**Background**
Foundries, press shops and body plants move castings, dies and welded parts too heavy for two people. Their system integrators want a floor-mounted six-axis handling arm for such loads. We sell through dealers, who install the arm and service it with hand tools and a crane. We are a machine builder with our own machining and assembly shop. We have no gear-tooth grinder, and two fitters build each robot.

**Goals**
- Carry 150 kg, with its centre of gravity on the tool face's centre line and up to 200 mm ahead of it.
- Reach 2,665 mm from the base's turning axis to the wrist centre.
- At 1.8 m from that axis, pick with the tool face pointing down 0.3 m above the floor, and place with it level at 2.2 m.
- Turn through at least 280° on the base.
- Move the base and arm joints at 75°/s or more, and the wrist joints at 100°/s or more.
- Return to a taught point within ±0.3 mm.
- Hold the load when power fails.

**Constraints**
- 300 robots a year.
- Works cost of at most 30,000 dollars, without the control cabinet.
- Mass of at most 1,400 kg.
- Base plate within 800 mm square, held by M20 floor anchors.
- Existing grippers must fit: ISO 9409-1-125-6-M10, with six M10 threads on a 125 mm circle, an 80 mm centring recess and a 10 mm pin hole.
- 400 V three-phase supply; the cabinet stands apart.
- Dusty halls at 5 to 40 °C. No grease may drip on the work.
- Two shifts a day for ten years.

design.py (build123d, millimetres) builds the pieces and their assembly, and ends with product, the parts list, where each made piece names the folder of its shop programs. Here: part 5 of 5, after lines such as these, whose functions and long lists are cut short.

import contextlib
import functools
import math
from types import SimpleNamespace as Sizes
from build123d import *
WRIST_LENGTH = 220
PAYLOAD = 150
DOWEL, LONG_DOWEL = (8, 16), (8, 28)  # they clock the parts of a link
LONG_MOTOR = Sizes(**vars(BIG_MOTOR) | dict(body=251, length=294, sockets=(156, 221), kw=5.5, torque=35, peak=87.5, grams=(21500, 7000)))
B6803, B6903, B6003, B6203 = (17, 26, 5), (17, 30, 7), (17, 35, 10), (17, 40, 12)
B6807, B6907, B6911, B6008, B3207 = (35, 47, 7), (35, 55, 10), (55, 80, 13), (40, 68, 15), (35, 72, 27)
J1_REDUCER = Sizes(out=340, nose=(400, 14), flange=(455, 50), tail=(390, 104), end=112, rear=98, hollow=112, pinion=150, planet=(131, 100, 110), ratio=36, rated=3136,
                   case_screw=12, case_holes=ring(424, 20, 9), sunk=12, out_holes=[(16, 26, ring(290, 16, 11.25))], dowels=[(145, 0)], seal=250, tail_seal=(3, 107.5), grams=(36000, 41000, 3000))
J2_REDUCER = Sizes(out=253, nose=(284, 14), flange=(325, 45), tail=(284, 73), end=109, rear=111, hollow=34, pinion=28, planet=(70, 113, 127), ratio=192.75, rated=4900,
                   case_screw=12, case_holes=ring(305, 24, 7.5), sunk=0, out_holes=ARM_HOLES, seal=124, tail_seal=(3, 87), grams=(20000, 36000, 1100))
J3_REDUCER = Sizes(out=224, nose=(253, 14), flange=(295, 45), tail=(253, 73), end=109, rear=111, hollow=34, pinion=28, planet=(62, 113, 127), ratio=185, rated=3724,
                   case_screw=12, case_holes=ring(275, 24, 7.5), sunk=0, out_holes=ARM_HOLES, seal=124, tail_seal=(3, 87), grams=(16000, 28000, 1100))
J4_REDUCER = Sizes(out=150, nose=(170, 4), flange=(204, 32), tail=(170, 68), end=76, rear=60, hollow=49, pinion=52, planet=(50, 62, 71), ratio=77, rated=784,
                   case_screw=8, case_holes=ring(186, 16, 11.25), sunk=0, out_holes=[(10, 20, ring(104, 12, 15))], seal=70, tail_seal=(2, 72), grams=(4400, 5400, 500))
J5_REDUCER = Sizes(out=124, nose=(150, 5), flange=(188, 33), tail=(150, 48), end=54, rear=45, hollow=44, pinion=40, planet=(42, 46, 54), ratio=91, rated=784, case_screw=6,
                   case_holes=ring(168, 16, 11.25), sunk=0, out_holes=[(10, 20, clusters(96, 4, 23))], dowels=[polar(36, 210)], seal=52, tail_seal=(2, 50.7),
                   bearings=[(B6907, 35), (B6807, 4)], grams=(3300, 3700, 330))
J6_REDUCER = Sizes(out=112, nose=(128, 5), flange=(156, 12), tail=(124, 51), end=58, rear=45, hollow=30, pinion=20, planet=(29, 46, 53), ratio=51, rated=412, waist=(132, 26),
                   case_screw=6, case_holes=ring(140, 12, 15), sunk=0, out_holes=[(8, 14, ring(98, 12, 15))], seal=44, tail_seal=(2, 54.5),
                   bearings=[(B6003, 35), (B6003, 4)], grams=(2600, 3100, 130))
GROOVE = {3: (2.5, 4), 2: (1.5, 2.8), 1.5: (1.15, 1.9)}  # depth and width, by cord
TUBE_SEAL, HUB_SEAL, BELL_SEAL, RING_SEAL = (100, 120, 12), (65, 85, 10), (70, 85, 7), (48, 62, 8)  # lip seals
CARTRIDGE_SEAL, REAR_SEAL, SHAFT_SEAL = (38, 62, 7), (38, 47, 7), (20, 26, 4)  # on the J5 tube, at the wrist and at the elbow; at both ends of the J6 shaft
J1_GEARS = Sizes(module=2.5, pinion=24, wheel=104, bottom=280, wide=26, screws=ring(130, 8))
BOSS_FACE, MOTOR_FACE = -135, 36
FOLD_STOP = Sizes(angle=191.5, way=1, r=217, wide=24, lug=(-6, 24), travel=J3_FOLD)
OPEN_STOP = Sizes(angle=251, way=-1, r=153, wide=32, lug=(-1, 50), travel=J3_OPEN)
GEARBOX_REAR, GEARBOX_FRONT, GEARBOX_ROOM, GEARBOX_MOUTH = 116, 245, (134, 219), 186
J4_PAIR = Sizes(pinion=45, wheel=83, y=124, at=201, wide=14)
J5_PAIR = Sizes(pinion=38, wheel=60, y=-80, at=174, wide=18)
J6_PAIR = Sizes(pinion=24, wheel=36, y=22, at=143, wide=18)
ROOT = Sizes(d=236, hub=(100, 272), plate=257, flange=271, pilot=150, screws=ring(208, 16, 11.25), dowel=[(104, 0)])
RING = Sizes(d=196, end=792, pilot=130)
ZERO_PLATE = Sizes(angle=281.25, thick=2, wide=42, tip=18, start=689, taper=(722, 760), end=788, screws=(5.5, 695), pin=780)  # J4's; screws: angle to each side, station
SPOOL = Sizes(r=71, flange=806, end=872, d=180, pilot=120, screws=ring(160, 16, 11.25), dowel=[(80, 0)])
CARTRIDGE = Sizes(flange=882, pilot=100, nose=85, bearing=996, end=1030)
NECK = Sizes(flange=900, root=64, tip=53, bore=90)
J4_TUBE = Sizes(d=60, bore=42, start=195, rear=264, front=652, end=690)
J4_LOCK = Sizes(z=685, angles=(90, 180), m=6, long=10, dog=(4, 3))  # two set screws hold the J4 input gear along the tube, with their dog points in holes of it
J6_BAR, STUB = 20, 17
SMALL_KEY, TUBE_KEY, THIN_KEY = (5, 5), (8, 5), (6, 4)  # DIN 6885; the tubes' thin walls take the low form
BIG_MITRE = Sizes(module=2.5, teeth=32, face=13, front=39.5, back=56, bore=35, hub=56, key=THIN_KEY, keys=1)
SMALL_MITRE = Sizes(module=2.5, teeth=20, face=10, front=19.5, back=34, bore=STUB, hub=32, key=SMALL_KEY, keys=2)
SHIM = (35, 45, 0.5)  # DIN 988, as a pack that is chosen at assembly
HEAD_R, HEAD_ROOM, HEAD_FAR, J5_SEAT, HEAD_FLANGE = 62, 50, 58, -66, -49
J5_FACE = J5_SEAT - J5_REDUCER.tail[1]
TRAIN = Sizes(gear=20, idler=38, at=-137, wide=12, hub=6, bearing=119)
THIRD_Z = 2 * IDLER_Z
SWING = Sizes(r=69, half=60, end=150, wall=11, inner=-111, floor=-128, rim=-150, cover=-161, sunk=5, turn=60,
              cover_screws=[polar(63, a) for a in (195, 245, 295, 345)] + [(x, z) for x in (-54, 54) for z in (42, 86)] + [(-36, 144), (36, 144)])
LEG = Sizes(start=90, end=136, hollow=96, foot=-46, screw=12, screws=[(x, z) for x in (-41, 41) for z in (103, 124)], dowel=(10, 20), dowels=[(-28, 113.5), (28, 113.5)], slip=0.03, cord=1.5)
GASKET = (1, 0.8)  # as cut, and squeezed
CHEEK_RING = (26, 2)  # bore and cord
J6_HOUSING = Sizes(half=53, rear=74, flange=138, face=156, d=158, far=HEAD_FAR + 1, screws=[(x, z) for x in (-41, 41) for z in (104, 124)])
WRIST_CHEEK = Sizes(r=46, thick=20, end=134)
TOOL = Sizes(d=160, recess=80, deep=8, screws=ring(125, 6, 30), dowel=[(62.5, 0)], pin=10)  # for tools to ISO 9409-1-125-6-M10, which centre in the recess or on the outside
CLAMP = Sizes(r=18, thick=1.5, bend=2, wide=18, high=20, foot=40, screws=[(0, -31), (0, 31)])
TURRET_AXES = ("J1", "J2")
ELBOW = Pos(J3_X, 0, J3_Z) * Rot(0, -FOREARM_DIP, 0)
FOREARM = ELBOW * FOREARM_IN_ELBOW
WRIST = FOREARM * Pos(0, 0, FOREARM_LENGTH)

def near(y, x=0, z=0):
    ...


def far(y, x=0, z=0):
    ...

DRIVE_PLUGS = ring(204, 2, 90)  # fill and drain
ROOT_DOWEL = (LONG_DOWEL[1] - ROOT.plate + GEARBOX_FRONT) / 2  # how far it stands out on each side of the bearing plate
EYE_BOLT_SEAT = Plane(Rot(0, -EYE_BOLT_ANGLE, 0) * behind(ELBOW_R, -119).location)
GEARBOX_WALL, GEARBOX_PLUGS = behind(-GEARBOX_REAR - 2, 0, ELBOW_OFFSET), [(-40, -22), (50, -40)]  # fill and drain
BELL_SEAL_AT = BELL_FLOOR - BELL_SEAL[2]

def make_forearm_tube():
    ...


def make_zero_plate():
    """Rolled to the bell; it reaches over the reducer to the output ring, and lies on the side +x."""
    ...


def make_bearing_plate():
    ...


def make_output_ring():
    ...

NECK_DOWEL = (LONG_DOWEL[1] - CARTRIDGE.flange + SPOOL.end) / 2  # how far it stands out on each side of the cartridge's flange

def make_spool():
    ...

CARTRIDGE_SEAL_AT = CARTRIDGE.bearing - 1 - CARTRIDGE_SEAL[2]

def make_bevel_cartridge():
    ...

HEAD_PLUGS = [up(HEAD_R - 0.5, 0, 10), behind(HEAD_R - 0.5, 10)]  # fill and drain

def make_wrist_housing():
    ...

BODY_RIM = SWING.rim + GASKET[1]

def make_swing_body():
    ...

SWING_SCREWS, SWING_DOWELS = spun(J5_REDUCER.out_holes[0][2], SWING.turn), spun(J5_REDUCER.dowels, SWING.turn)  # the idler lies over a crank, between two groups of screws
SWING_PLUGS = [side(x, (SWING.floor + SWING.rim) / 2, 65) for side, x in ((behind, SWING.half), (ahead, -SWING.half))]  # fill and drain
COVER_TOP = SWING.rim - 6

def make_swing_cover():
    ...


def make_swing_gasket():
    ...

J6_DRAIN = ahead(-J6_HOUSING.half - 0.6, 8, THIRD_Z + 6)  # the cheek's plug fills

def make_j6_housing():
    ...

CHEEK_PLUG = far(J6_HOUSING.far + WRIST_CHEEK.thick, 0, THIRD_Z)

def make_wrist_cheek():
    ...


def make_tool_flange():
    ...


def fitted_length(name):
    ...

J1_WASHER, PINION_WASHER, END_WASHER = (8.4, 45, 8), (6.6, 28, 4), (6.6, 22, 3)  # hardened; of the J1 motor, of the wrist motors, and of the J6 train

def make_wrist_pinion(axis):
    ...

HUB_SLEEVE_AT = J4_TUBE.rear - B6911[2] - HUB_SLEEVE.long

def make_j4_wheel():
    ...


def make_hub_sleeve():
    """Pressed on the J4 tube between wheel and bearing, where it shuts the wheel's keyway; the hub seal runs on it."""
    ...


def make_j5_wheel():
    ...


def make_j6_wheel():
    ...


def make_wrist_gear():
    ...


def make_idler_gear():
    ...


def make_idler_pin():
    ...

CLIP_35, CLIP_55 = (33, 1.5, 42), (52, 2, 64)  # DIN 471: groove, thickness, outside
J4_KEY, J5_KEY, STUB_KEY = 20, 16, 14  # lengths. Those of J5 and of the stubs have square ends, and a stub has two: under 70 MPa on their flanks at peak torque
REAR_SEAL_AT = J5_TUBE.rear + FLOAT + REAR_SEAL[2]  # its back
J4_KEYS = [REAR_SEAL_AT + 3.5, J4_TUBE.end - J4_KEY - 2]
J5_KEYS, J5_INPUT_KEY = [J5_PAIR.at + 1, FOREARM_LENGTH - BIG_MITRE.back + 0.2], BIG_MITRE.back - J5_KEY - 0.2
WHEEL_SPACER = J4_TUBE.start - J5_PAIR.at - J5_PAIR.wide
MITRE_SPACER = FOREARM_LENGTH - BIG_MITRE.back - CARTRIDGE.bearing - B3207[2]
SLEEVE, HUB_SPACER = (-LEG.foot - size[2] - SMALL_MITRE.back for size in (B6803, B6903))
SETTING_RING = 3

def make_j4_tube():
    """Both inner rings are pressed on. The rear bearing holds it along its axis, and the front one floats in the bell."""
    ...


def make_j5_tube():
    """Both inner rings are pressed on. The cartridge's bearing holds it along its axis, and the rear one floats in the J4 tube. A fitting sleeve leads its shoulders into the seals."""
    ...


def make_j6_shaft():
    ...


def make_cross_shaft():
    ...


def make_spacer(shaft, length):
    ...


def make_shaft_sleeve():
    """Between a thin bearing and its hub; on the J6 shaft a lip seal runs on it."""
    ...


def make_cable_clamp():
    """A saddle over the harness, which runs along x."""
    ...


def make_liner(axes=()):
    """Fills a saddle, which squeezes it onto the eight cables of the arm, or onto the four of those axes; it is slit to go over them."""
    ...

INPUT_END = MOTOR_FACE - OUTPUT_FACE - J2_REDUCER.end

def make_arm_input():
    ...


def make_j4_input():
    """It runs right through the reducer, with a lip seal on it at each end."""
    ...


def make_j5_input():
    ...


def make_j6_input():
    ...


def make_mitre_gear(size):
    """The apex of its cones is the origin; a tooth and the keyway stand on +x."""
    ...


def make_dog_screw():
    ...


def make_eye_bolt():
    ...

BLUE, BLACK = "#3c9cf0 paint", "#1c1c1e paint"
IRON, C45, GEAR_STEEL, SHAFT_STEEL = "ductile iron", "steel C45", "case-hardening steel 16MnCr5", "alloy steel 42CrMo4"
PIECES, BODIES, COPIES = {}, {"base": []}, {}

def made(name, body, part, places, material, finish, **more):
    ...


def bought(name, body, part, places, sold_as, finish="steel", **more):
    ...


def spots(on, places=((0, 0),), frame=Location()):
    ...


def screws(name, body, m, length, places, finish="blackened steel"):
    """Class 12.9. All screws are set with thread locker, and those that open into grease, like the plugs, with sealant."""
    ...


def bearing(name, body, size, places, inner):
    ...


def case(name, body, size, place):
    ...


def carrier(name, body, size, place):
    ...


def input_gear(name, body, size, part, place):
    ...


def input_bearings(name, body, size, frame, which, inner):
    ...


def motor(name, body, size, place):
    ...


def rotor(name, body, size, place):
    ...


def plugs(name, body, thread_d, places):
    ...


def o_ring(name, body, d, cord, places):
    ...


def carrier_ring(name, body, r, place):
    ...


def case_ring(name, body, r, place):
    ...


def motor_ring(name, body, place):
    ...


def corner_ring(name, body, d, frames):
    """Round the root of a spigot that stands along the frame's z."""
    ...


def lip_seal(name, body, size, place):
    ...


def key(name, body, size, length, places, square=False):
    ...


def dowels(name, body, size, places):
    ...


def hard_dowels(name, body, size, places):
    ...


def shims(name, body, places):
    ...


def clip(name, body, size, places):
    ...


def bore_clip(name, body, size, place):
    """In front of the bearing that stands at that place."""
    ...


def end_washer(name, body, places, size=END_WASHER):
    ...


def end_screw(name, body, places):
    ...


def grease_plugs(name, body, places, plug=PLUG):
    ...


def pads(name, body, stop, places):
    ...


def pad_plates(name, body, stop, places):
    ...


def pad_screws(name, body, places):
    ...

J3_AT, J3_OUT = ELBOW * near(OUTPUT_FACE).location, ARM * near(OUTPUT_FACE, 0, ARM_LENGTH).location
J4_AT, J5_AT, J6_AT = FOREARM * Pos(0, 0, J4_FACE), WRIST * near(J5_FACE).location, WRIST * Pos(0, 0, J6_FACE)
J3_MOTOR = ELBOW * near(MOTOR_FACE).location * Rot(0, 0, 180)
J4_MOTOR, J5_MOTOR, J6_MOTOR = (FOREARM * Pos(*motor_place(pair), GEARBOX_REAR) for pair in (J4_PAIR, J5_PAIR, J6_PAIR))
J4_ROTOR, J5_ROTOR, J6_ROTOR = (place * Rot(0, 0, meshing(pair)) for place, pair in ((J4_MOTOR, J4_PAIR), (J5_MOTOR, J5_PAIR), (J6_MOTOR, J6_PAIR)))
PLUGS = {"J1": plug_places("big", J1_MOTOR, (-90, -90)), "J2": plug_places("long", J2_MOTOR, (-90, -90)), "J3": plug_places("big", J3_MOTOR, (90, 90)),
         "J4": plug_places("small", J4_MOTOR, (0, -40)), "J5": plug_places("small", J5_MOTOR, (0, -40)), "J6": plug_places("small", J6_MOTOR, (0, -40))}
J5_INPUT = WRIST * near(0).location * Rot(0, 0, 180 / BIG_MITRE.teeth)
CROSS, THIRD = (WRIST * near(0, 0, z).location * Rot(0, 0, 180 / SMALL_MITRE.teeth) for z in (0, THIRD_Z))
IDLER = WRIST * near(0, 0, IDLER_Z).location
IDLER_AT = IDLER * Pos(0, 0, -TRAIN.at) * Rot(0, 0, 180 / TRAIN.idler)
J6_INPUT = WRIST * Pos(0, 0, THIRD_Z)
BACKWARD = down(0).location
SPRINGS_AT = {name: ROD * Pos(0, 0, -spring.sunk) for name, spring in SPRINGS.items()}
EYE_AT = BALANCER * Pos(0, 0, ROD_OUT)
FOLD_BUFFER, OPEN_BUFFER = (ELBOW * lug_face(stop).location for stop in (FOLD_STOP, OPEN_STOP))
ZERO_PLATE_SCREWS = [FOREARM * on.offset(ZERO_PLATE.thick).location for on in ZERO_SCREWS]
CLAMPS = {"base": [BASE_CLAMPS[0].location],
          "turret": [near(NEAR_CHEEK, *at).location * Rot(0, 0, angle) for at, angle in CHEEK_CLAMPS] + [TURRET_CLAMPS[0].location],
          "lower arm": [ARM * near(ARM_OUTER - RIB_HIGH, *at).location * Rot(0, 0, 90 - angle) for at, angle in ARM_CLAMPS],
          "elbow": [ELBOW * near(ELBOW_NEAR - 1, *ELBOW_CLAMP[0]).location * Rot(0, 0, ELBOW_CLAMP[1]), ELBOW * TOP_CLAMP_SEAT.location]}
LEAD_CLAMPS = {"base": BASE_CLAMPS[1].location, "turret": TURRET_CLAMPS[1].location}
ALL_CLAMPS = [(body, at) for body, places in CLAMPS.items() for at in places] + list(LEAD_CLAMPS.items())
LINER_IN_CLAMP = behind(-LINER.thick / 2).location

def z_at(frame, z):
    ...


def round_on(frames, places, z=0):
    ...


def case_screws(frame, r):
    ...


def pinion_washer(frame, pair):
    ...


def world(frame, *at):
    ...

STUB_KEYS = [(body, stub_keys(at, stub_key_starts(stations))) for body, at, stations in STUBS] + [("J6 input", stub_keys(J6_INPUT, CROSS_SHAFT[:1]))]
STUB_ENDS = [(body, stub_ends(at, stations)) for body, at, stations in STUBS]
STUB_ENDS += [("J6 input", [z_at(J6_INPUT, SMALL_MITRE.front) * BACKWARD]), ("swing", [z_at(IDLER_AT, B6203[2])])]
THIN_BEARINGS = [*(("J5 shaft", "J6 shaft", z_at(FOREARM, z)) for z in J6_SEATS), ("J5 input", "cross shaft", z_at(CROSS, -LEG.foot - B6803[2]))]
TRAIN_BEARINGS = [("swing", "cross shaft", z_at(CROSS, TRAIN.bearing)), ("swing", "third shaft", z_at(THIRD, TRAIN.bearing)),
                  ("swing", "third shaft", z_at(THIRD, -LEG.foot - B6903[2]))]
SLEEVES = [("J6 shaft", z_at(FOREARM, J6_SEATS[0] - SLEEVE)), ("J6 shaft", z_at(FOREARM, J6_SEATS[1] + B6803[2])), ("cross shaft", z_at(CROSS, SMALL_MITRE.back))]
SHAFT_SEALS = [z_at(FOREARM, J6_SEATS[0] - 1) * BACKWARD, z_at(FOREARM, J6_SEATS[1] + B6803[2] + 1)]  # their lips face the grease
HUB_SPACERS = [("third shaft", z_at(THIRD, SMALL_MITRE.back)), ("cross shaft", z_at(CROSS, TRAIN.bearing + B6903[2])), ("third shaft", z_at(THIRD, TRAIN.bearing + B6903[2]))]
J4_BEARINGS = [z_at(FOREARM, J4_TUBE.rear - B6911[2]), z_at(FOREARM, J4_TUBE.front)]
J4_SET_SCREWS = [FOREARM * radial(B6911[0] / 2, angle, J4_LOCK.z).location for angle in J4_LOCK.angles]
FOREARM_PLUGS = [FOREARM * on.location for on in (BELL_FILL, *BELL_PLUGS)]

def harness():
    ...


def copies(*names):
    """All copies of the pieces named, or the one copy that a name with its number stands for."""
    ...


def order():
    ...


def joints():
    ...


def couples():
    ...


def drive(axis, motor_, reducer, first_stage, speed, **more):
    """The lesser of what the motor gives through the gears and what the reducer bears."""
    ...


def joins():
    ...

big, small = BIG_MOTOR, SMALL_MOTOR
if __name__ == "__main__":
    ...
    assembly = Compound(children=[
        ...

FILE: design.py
        *case("J3 reducer", "elbow", "J3", J3_AT),  # J3 reducer
        *case_ring("J3 case ring", "elbow", J3_REDUCER, J3_AT),  # J3 case ring
        *screws("J3 case screw", "elbow", 12, 45, case_screws(J3_AT, J3_REDUCER), BLUE),  # J3 case screw
        *carrier("J3 carrier", "lower arm", "J3", J3_OUT),  # J3 carrier
        *carrier_ring("J3 seal ring", "lower arm", J3_REDUCER, J3_OUT),  # J3 seal ring
        *motor("J3 motor", "elbow", "big", J3_MOTOR),  # J3 motor
        *motor_ring("J3 motor ring", "elbow", J3_MOTOR),  # J3 motor ring
        *rotor("J3 rotor", "J3 rotor", "big", J3_MOTOR),  # J3 rotor
        *input_gear("J3 input gear", "J3 rotor", "J3", make_arm_input(), J3_MOTOR),  # J3 input gear
        *screws("J3 input screw", "J3 rotor", 8, 40, z_at(J3_MOTOR, INPUT_END - 8)),  # J3 input screw
        *screws("J3 motor screw", "elbow", 12, 40, round_on(J3_MOTOR * Pos(0, 0, -big.flange) * BACKWARD, big.screws)),  # J3 motor screw
        *plugs("J3 plug", "elbow", big.plugs[0], PLUGS["J3"][0]),  # J3 plug
        *plugs("J3 encoder plug", "elbow", big.plugs[1], PLUGS["J3"][1]),  # J3 encoder plug
        *pads("J3 buffer", "elbow", OPEN_STOP, OPEN_BUFFER),  # J3 buffer
        *pad_plates("J3 buffer plate", "elbow", OPEN_STOP, OPEN_BUFFER),  # J3 buffer plate
        *pad_screws("J3 buffer screw", "elbow", OPEN_BUFFER),  # J3 buffer screw
        *pads("J3 fold buffer", "elbow", FOLD_STOP, FOLD_BUFFER),  # J3 fold buffer
        *pad_plates("J3 fold buffer plate", "elbow", FOLD_STOP, FOLD_BUFFER),  # J3 fold buffer plate
        *pad_screws("J3 fold buffer screw", "elbow", FOLD_BUFFER),  # J3 fold buffer screw
        *grease_plugs("Elbow grease plug", "elbow", spots(far(MOTOR_FACE), DRIVE_PLUGS, ELBOW) + spots(GEARBOX_WALL, GEARBOX_PLUGS, ELBOW)),  # Elbow grease plug
        *bought("Eye bolt", "elbow", make_eye_bolt(), ELBOW * EYE_BOLT_SEAT.location, "eye bolt DIN 580 M8", "zinc steel"),  # Eye bolt
        # ---- the wrist's motors
        *motor("J4 motor", "elbow", "small", J4_MOTOR),  # J4 motor
        *motor("J5 motor", "elbow", "small", J5_MOTOR),  # J5 motor
        *motor("J6 motor", "elbow", "small", J6_MOTOR),  # J6 motor
        *corner_ring("J4 motor ring", "elbow", small.pilot, J4_MOTOR),  # J4 motor ring
        *corner_ring("J5 motor ring", "elbow", small.pilot, J5_MOTOR),  # J5 motor ring
        *corner_ring("J6 motor ring", "elbow", small.pilot, J6_MOTOR),  # J6 motor ring
        *rotor("J4 rotor", "J4 rotor", "small", J4_ROTOR),  # J4 rotor
        *rotor("J5 rotor", "J5 rotor", "small", J5_ROTOR),  # J5 rotor
        *rotor("J6 rotor", "J6 rotor", "small", J6_ROTOR),  # J6 rotor
        *made("J4 pinion", "J4 rotor", make_wrist_pinion(4), J4_ROTOR, GEAR_STEEL, "steel"),  # J4 pinion
        *made("J5 pinion", "J5 rotor", make_wrist_pinion(5), J5_ROTOR, GEAR_STEEL, "steel"),  # J5 pinion
        *made("J6 pinion", "J6 rotor", make_wrist_pinion(6), J6_ROTOR, GEAR_STEEL, "steel"),  # J6 pinion
        *end_washer("J4 pinion washer", "J4 rotor", pinion_washer(J4_ROTOR, J4_PAIR), PINION_WASHER),  # J4 pinion washer
        *end_washer("J5 pinion washer", "J5 rotor", pinion_washer(J5_ROTOR, J5_PAIR), PINION_WASHER),  # J5 pinion washer
        *end_washer("J6 pinion washer", "J6 rotor", pinion_washer(J6_ROTOR, J6_PAIR), PINION_WASHER),  # J6 pinion washer
        *screws("J4 pinion screw", "J4 rotor", 6, 16, z_at(pinion_washer(J4_ROTOR, J4_PAIR), PINION_WASHER[2])),  # J4 pinion screw
        *screws("J5 pinion screw", "J5 rotor", 6, 16, z_at(pinion_washer(J5_ROTOR, J5_PAIR), PINION_WASHER[2])),  # J5 pinion screw
        *screws("J6 pinion screw", "J6 rotor", 6, 16, z_at(pinion_washer(J6_ROTOR, J6_PAIR), PINION_WASHER[2])),  # J6 pinion screw
        *screws("Wrist motor screw", "elbow", 8, 20, round_on([z_at(m, -small.flange) * BACKWARD for m in (J4_MOTOR, J5_MOTOR, J6_MOTOR)], small.screws)),  # Wrist motor screw
        *plugs("Wrist plug", "elbow", small.plugs[0], [PLUGS[axis][0] for axis in ("J4", "J5", "J6")]),  # Wrist plug
        *plugs("Wrist encoder plug", "elbow", small.plugs[1], [PLUGS[axis][1] for axis in ("J4", "J5", "J6")]),  # Wrist encoder plug
        # ---- forearm and J4
        *made("Bearing plate", "elbow", make_bearing_plate(), FOREARM, C45, BLUE),  # Bearing plate
        *corner_ring("Bearing plate ring", "elbow", GEARBOX_MOUTH, z_at(FOREARM, GEARBOX_FRONT) * BACKWARD),  # Bearing plate ring
        *lip_seal("Hub seal", "elbow", HUB_SEAL, z_at(FOREARM, GEARBOX_FRONT - 6 + HUB_SEAL[2]) * BACKWARD),  # Hub seal
        *made("Forearm tube", "elbow", make_forearm_tube(), FOREARM, IRON, BLUE),  # Forearm tube
        *screws("Forearm screw", "elbow", 12, 40, round_on(FOREARM, ROOT.screws, ROOT.flange)),  # Forearm screw
        *dowels("Forearm dowel", "elbow", LONG_DOWEL, round_on(FOREARM, ROOT.dowel, GEARBOX_FRONT - ROOT_DOWEL)),  # Forearm dowel
        *lip_seal("Bell seal", "elbow", BELL_SEAL, z_at(FOREARM, BELL_SEAL_AT)),  # Bell seal
        *made("Zero plate", "elbow", make_zero_plate(), FOREARM * Rot(0, 0, ZERO_PLATE.angle), "mild steel S235", "blackened steel"),  # Zero plate
        *screws("Zero plate screw", "elbow", 5, 8, ZERO_PLATE_SCREWS),  # Zero plate screw
        *grease_plugs("Forearm grease plug", "elbow", FOREARM_PLUGS),  # Forearm grease plug
        *made("J4 tube", "J4 shaft", make_j4_tube(), FOREARM, "structural steel S355", "steel"),  # J4 tube
        *made("Hub sleeve", "J4 shaft", make_hub_sleeve(), z_at(FOREARM, HUB_SLEEVE_AT), C45, "steel"),  # Hub sleeve
        *made("J4 wheel", "J4 shaft", make_j4_wheel(), z_at(FOREARM, J4_PAIR.at), GEAR_STEEL, "steel"),  # J4 wheel
        *key("J4 key", "J4 shaft", TUBE_KEY, J4_KEY, [FOREARM * Pos(B6911[0] / 2, 0, z) for z in J4_KEYS]),  # J4 key
        *clip("J4 circlip", "J4 shaft", CLIP_55, z_at(FOREARM, J4_PAIR.at - CLIP_55[1])),  # J4 circlip
        *bearing("J4 bearing", "elbow", B6911, J4_BEARINGS, False),  # J4 bearing
        *bearing("J4 bearing race", "J4 shaft", B6911, J4_BEARINGS, True),  # J4 bearing race
        *bore_clip("J4 bearing circlip", "elbow", B6911, J4_BEARINGS[0]),  # J4 bearing circlip
        *input_gear("J4 input gear", "J4 shaft", "J4", make_j4_input(), FOREARM),  # J4 input gear
        *bought("J4 set screw", "J4 shaft", make_dog_screw(), J4_SET_SCREWS, f"set screw with dog point ISO 4028 M{J4_LOCK.m}x{J4_LOCK.long}", "blackened steel"),  # J4 set screw
        *case("J4 reducer", "elbow", "J4", J4_AT),  # J4 reducer
        *case_ring("J4 case ring", "elbow", J4_REDUCER, J4_AT),  # J4 case ring
        *screws("J4 case screw", "elbow", 8, 50, case_screws(J4_AT, J4_REDUCER)),  # J4 case screw
        *carrier("J4 carrier", "wrist", "J4", J4_AT),  # J4 carrier
        *carrier_ring("J4 seal ring", "wrist", J4_REDUCER, J4_AT),  # J4 seal ring
        *made("Output ring", "wrist", make_output_ring(), FOREARM, C45, "blackened steel"),  # Output ring
        *lip_seal("Ring seal", "wrist", RING_SEAL, z_at(FOREARM, RING.end - 4) * BACKWARD),  # Ring seal
        *screws("Output ring screw", "wrist", 10, 25, round_on(FOREARM, J4_REDUCER.out_holes[0][2], RING.end - 4 - 10)),  # Output ring screw
        *made("Spool", "wrist", make_spool(), FOREARM, IRON, BLUE),  # Spool
        *screws("Spool screw", "wrist", 8, 25, round_on(FOREARM, SPOOL.screws, SPOOL.flange)),  # Spool screw
        *dowels("Spool dowel", "wrist", DOWEL, round_on(FOREARM, SPOOL.dowel, RING.end - DOWEL[1] / 2)),  # Spool dowel
        # ---- J5
        *made("Bevel cartridge", "wrist", make_bevel_cartridge(), FOREARM, IRON, BLUE),  # Bevel cartridge
        *corner_ring("Cartridge ring", "wrist", CARTRIDGE.pilot, z_at(FOREARM, CARTRIDGE.flange)),  # Cartridge ring
        *made("J5 tube", "J5 shaft", make_j5_tube(), FOREARM, C45, "steel"),  # J5 tube
        *lip_seal("J5 rear seal", "J4 shaft", REAR_SEAL, z_at(FOREARM, REAR_SEAL_AT) * BACKWARD),  # J5 rear seal
        *lip_seal("Cartridge seal", "wrist", CARTRIDGE_SEAL, z_at(FOREARM, CARTRIDGE_SEAL_AT)),  # Cartridge seal
        *made("J5 wheel", "J5 shaft", make_j5_wheel(), z_at(FOREARM, J5_PAIR.at), GEAR_STEEL, "steel"),  # J5 wheel
        *key("J5 key", "J5 shaft", THIN_KEY, J5_KEY, [FOREARM * Pos(B6807[0] / 2, 0, z) for z in J5_KEYS], True),  # J5 key
        *clip("J5 circlip", "J5 shaft", CLIP_35, [z_at(FOREARM, J5_PAIR.at - CLIP_35[1]), z_at(WRIST, SHIM[2] - BIG_MITRE.front)]),  # J5 circlip
        *shims("Mitre shim", "J5 shaft", z_at(WRIST, -BIG_MITRE.front)),  # Mitre shim
        *made("Wheel spacer", "J5 shaft", make_spacer(B6807[0], WHEEL_SPACER), z_at(FOREARM, J5_PAIR.at + J5_PAIR.wide), C45, "steel"),  # Wheel spacer
        *made("Mitre spacer", "J5 shaft", make_spacer(B3207[0], MITRE_SPACER), z_at(FOREARM, CARTRIDGE.bearing + B3207[2]), C45, "steel"),  # Mitre spacer
        *bearing("J5 rear bearing", "J4 shaft", B6807, z_at(FOREARM, J4_TUBE.start), False),  # J5 rear bearing
        *bearing("J5 rear bearing race", "J5 shaft", B6807, z_at(FOREARM, J4_TUBE.start), True),  # J5 rear bearing race
        *bearing("Cartridge bearing", "wrist", B3207, z_at(FOREARM, CARTRIDGE.bearing), False),  # Cartridge bearing
        *bearing("Cartridge bearing race", "J5 shaft", B3207, z_at(FOREARM, CARTRIDGE.bearing), True),  # Cartridge bearing race
        *bore_clip("Cartridge circlip", "wrist", B3207, z_at(FOREARM, CARTRIDGE.bearing)),  # Cartridge circlip
        *bought("J5 mitre gear", "J5 shaft", make_mitre_gear("big"), WRIST * BACKWARD, "mitre gear, module 2.5, 32 teeth, hardened, bored 35 with keyway to order"),  # J5 mitre gear
        *bought("J5 mitre gear", "J5 input", make_mitre_gear("big"), J5_INPUT, "mitre gear, module 2.5, 32 teeth, hardened, bored 35 with keyway to order"),  # J5 mitre gear
        *key("J5 key", "J5 input", THIN_KEY, J5_KEY, J5_INPUT * Pos(BIG_MITRE.bore / 2, 0, J5_INPUT_KEY), True),  # J5 key
        *clip("J5 circlip", "J5 input", CLIP_35, z_at(J5_INPUT, BIG_MITRE.front - SHIM[2] - CLIP_35[1])),  # J5 circlip
        *shims("Mitre shim", "J5 input", [z_at(J5_INPUT, z) for z in (BIG_MITRE.front - SHIM[2], BIG_MITRE.back)]),  # Mitre shim
        *made("Wrist housing", "wrist", make_wrist_housing(), WRIST, IRON, BLUE),  # Wrist housing
        *screws("Wrist screw", "wrist", 10, 40, round_on(FOREARM, SPOOL.screws, NECK.flange)),  # Wrist screw
        *dowels("Wrist dowel", "wrist", LONG_DOWEL, round_on(FOREARM, SPOOL.dowel, SPOOL.end - NECK_DOWEL)),  # Wrist dowel
        *grease_plugs("Wrist grease plug", "wrist", [WRIST * on.location for on in HEAD_PLUGS]),  # Wrist grease plug
        *input_gear("J5 input gear", "J5 input", "J5", make_j5_input(), J5_INPUT),  # J5 input gear
        *input_bearings("J5 input bearing", "swing", "J5", J5_AT, slice(1), False),  # J5 input bearing
        *input_bearings("J5 input bearing race", "J5 input", "J5", J5_AT, slice(1), True),  # J5 input bearing race
        *input_bearings("J5 tail bearing", "swing", "J5", J5_AT, slice(1, 2), False),  # J5 tail bearing
        *input_bearings("J5 tail bearing race", "J5 input", "J5", J5_AT, slice(1, 2), True),  # J5 tail bearing race
        *case("J5 reducer", "wrist", "J5", J5_AT),  # J5 reducer
        *case_ring("J5 case ring", "wrist", J5_REDUCER, J5_AT),  # J5 case ring
        *screws("J5 case screw", "wrist", 6, 25, case_screws(J5_AT, J5_REDUCER), "steel"),  # J5 case screw
        *carrier("J5 carrier", "swing", "J5", J5_AT * Rot(0, 0, SWING.turn)),  # J5 carrier
        *carrier_ring("J5 seal ring", "swing", J5_REDUCER, J5_AT),  # J5 seal ring
        *made("Swing body", "swing", make_swing_body(), WRIST, IRON, BLACK),  # Swing body
        *screws("Swing screw", "swing", 10, 25, spots(near(SWING.floor + SWING.sunk), SWING_SCREWS, WRIST)),  # Swing screw
        *hard_dowels("Swing dowel", "swing", DOWEL, spots(near(J5_FACE + DOWEL[1] / 2), SWING_DOWELS, WRIST)),  # Swing dowel
        *grease_plugs("Swing grease plug", "swing", [WRIST * on.location for on in SWING_PLUGS]),  # Swing grease plug
        *made("Swing gasket", "swing", make_swing_gasket(), WRIST * near(BODY_RIM + (GASKET[0] - GASKET[1]) / 2).location, "rubber NBR", "black rubber"),  # Swing gasket
        *made("Swing cover", "swing", make_swing_cover(), WRIST, "aluminium A356", BLACK),  # Swing cover
        *screws("Cover screw", "swing", 4, 12, spots(near(COVER_TOP), SWING.cover_screws, WRIST)),  # Cover screw
        *made("J6 housing", "swing", make_j6_housing(), WRIST, IRON, BLUE),  # J6 housing
        *grease_plugs("J6 grease plug", "swing", WRIST * J6_DRAIN.location),  # J6 grease plug
        *hard_dowels("Leg dowel", "swing", LEG.dowel, spots(near(LEG.foot + LEG.dowel[1] / 2), LEG.dowels, WRIST)),  # Leg dowel
        *o_ring("Leg ring", "swing", B6903[1], LEG.cord, spots(near(LEG.foot + GROOVE[LEG.cord][0] / 2, 0, THIRD_Z), frame=WRIST)),  # Leg ring
        *screws("Leg screw", "swing", LEG.screw, 100, spots(near(SWING.floor + 1), LEG.screws, WRIST)),  # Leg screw
        *made("Wrist cheek", "swing", make_wrist_cheek(), WRIST, "aluminium 6061-T6", BLUE),  # Wrist cheek
        *o_ring("Cheek ring", "swing", *CHEEK_RING, spots(far(J6_HOUSING.far - GROOVE[CHEEK_RING[1]][0] / 2, 0, THIRD_Z), frame=WRIST)),  # Cheek ring
        *grease_plugs("Cheek grease plug", "swing", spots(CHEEK_PLUG, frame=WRIST)),  # Cheek grease plug
        *screws("Cheek screw", "swing", 8, 25, spots(far(J6_HOUSING.far + WRIST_CHEEK.thick - 8.5), J6_HOUSING.screws, WRIST)),  # Cheek screw
        *bearing("Cheek bearing", "swing", B6008, spots(far(HEAD_FAR + 2), frame=WRIST), False),  # Cheek bearing
        *bearing("Cheek bearing race", "wrist", B6008, spots(far(HEAD_FAR + 2), frame=WRIST), True),  # Cheek bearing race
        # ---- J6
        *made("J6 shaft", "J6 shaft", make_j6_shaft(), FOREARM, C45, "steel"),  # J6 shaft
        *made("J6 wheel", "J6 shaft", make_j6_wheel(), z_at(FOREARM, J6_PAIR.at), GEAR_STEEL, "steel"),  # J6 wheel
        *made("Cross shaft", "cross shaft", make_cross_shaft(), CROSS, C45, "steel"),  # Cross shaft
        *made("Cross shaft", "third shaft", make_cross_shaft(), THIRD, C45, "steel"),  # Cross shaft
        *made("Wrist gear", "cross shaft", make_wrist_gear(), z_at(CROSS, TRAIN.wide - TRAIN.at) * BACKWARD, GEAR_STEEL, "steel"),  # Wrist gear
        *made("Wrist gear", "third shaft", make_wrist_gear(), z_at(THIRD, TRAIN.wide - TRAIN.at) * BACKWARD, GEAR_STEEL, "steel"),  # Wrist gear
        *[c for body, at in (("J6 shaft", WRIST * BACKWARD), ("cross shaft", CROSS), ("third shaft", THIRD), ("J6 input", J6_INPUT))
          for c in bought("J6 mitre gear", body, make_mitre_gear("small"), at, "mitre gear, module 2.5, 20 teeth, hardened, bored 17 with two keyways to order")],  # J6 mitre gear
        *[c for body, places in STUB_KEYS for c in key("Stub key", body, SMALL_KEY, STUB_KEY, places, True)],  # Stub key
        *[c for body, at in HUB_SPACERS for c in made("Hub spacer", body, make_spacer(STUB, HUB_SPACER), at, C45, "steel")],  # Hub spacer
        *[c for body, at in SLEEVES for c in made("Shaft sleeve", body, make_shaft_sleeve(), at, C45, "steel")],  # Shaft sleeve
        *lip_seal("J6 shaft seal", "J5 shaft", SHAFT_SEAL, SHAFT_SEALS),  # J6 shaft seal
        *made("Setting ring", "J6 input", make_spacer(STUB, SETTING_RING), z_at(J6_INPUT, SMALL_MITRE.back), C45, "steel"),  # Setting ring
        *[c for body, places in STUB_ENDS for c in end_washer("End washer", body, places)],  # End washer
        *[c for body, places in STUB_ENDS for c in end_screw("End screw", body, places)],  # End screw
        *[c for body, _, at in THIN_BEARINGS for c in bearing("J6 shaft bearing", body, B6803, at, False)],  # J6 shaft bearing
        *[c for _, body, at in THIN_BEARINGS for c in bearing("J6 shaft bearing race", body, B6803, at, True)],  # J6 shaft bearing race
        *[c for body, _, at in TRAIN_BEARINGS for c in bearing("Train bearing", body, B6903, at, False)],  # Train bearing
        *[c for _, body, at in TRAIN_BEARINGS for c in bearing("Train bearing race", body, B6903, at, True)],  # Train bearing race
        *made("Idler pin", "swing", make_idler_pin(), z_at(IDLER, -SWING.floor - 1), C45, "steel"),  # Idler pin
        *made("Idler gear", "idler", make_idler_gear(), IDLER_AT, GEAR_STEEL, "steel"),  # Idler gear
        *bearing("Idler bearing", "idler", B6203, IDLER_AT, False),  # Idler bearing
        *bearing("Idler bearing race", "swing", B6203, IDLER_AT, True),  # Idler bearing race
        *bore_clip("Idler circlip", "idler", B6203, IDLER_AT),  # Idler circlip
        *input_gear("J6 input gear", "J6 input", "J6", make_j6_input(), J6_INPUT),  # J6 input gear
        *input_bearings("J6 input bearing", "swing", "J6", J6_AT, slice(2), False),  # J6 input bearing
        *input_bearings("J6 input bearing race", "J6 input", "J6", J6_AT, slice(2), True),  # J6 input bearing race
        *case("J6 reducer", "swing", "J6", J6_AT),  # J6 reducer
        *case_ring("J6 case ring", "swing", J6_REDUCER, J6_AT),  # J6 case ring
        *screws("J6 case screw", "swing", 6, 50, case_screws(J6_AT, J6_REDUCER), "steel"),  # J6 case screw
        *carrier("J6 carrier", "flange", "J6", J6_AT),  # J6 carrier
        *carrier_ring("J6 seal ring", "flange", J6_REDUCER, J6_AT),  # J6 seal ring
        *made("Tool flange", "flange", make_tool_flange(), WRIST, C45, "blackened steel"),  # Tool flange
        *screws("Tool flange screw", "flange", 8, 16, round_on(WRIST, J6_REDUCER.out_holes[0][2], WRIST_LENGTH - TOOL.deep - 0.5)),  # Tool flange screw
        # ---- harness
        *[c for body, at in ALL_CLAMPS for c in made("Cable clamp", body, make_cable_clamp(), at, "stainless steel 304", "stainless steel")],  # Cable clamp
        *[c for body, at in ALL_CLAMPS for c in screws("Clamp screw", body, 6, 10, round_on(at, CLAMP.screws, CLAMP.thick))],  # Clamp screw
        *[c for body, places in CLAMPS.items() for at in places for c in made("Clamp liner", body, make_liner(), at * LINER_IN_CLAMP, "rubber NBR", "black rubber")],  # Clamp liner
        *[c for body, at in LEAD_CLAMPS.items() for c in made("Lead liner", body, make_liner(TURRET_AXES), at * LINER_IN_CLAMP, "rubber NBR", "black rubber")],  # Lead liner
    ])

    product = {
        "name": "Six-axis heavy-payload industrial arm",
        "yearly": 300,
        "pieces": PIECES,
        "bodies": BODIES,
        "joins": joins(),
        "joints": joints(),
        "loops": [{"between": ["rod", "lower arm"], "at": tuple(EYE_AT.position), "axis": [0, 1, 0]}],
        "couples": couples(),
        "springs": [{"copy": f"{name}-1", "from": ["rod", tuple(at.position)], "to": ["balancer", tuple(world(at, 0, 0, fitted_length(name)))]} for name, at in SPRINGS_AT.items()],
        "drives": [drive("J1", big, J1_REDUCER, J1_GEARS.wheel / J1_GEARS.pinion, 110), drive("J2", LONG_MOTOR, J2_REDUCER, 1, 88), drive("J3", big, J3_REDUCER, 1, 95),
                   drive("J4", small, J4_REDUCER, J4_PAIR.wheel / J4_PAIR.pinion, 120), drive("J5", small, J5_REDUCER, J5_PAIR.wheel / J5_PAIR.pinion, 120, **{"with": "J4"}),
                   drive("J6", small, J6_REDUCER, J6_PAIR.wheel / J6_PAIR.pinion, 220, **{"with": "J5"})],
        "tools": [{"on": "Tool flange-1", "at": tuple(world(WRIST, 0, 0, WRIST_LENGTH)), "payload_kg": PAYLOAD}],

        # Supply, all from the controller's cabinet, which holds the fuses, and whose stop button and separate safety-rated limits on position and speed open the drives' contactor and drop the brakes:
        #   motors     400 V, three phases and earth from one drive each; power socket -> one red or orange cable an axis -> the motor's front plug
        #              J2: 21 A, 52 A at peak, on the 70 A poles, 6 mm2 and an M40 plug; J1 and J3: 16 A, 40 A at peak, on 40 A poles, 4 mm2 and M40 plugs;
        #              J4 to J6: 6 A, 18 A at peak, on 40 A poles, 1.5 mm2 and M23 plugs. All are torsion cables, good for 180 degrees a metre
        #   brakes     24 V, 1 A each, from the drive's brake output, on the twelve 10 A poles; a pair in the axis's power cable
        #   encoders   5 V, 0.15 A each, with serial data and the thermal sensor; signal socket -> one violet 7 mm cable an axis -> the motor's rear plug, an M17 signal plug
        #   backup     3.6 V, 0.3 mA in all, from the two cells of the battery board, through a diode each and 100 ohms -> its lead -> signal socket
        #              -> a pair in each encoder cable
        #   earth      power socket -> green and yellow lead -> earth screw of the connector plate -> second lead -> earth screw of the base;
        #              turret and elbow are earthed through their motors, and only sheathed cables touch the lower arm. The leads' ring lugs are left out
        "cables": harness(),
        "order": order(),
        "show": [{"move": {"J1": -50, "J2": -62, "J3": 30, "J5": 54}, "seconds": 1.4},
                 {"move": {"J2": -30, "J3": 45, "J5": 101}, "seconds": 0.8},
                 {"move": {"J1": 115, "J4": 90, "J5": 45, "J6": 180}, "seconds": 1.8},
                 {"move": {"J2": -62, "J3": 34, "J4": 0, "J5": 58, "J6": 90}, "seconds": 1.0},
                 {"move": {"J1": 0, "J2": 0, "J3": 0, "J5": 0, "J6": 0}, "seconds": 1.5}],
        "stands": False,
        "mounted": copies("Base", "Anchor bolt"),
        "spec": {"grams": 1200000, "volts": 400, "mates": [["Tool flange-1", "PCD 125"]]},
    }
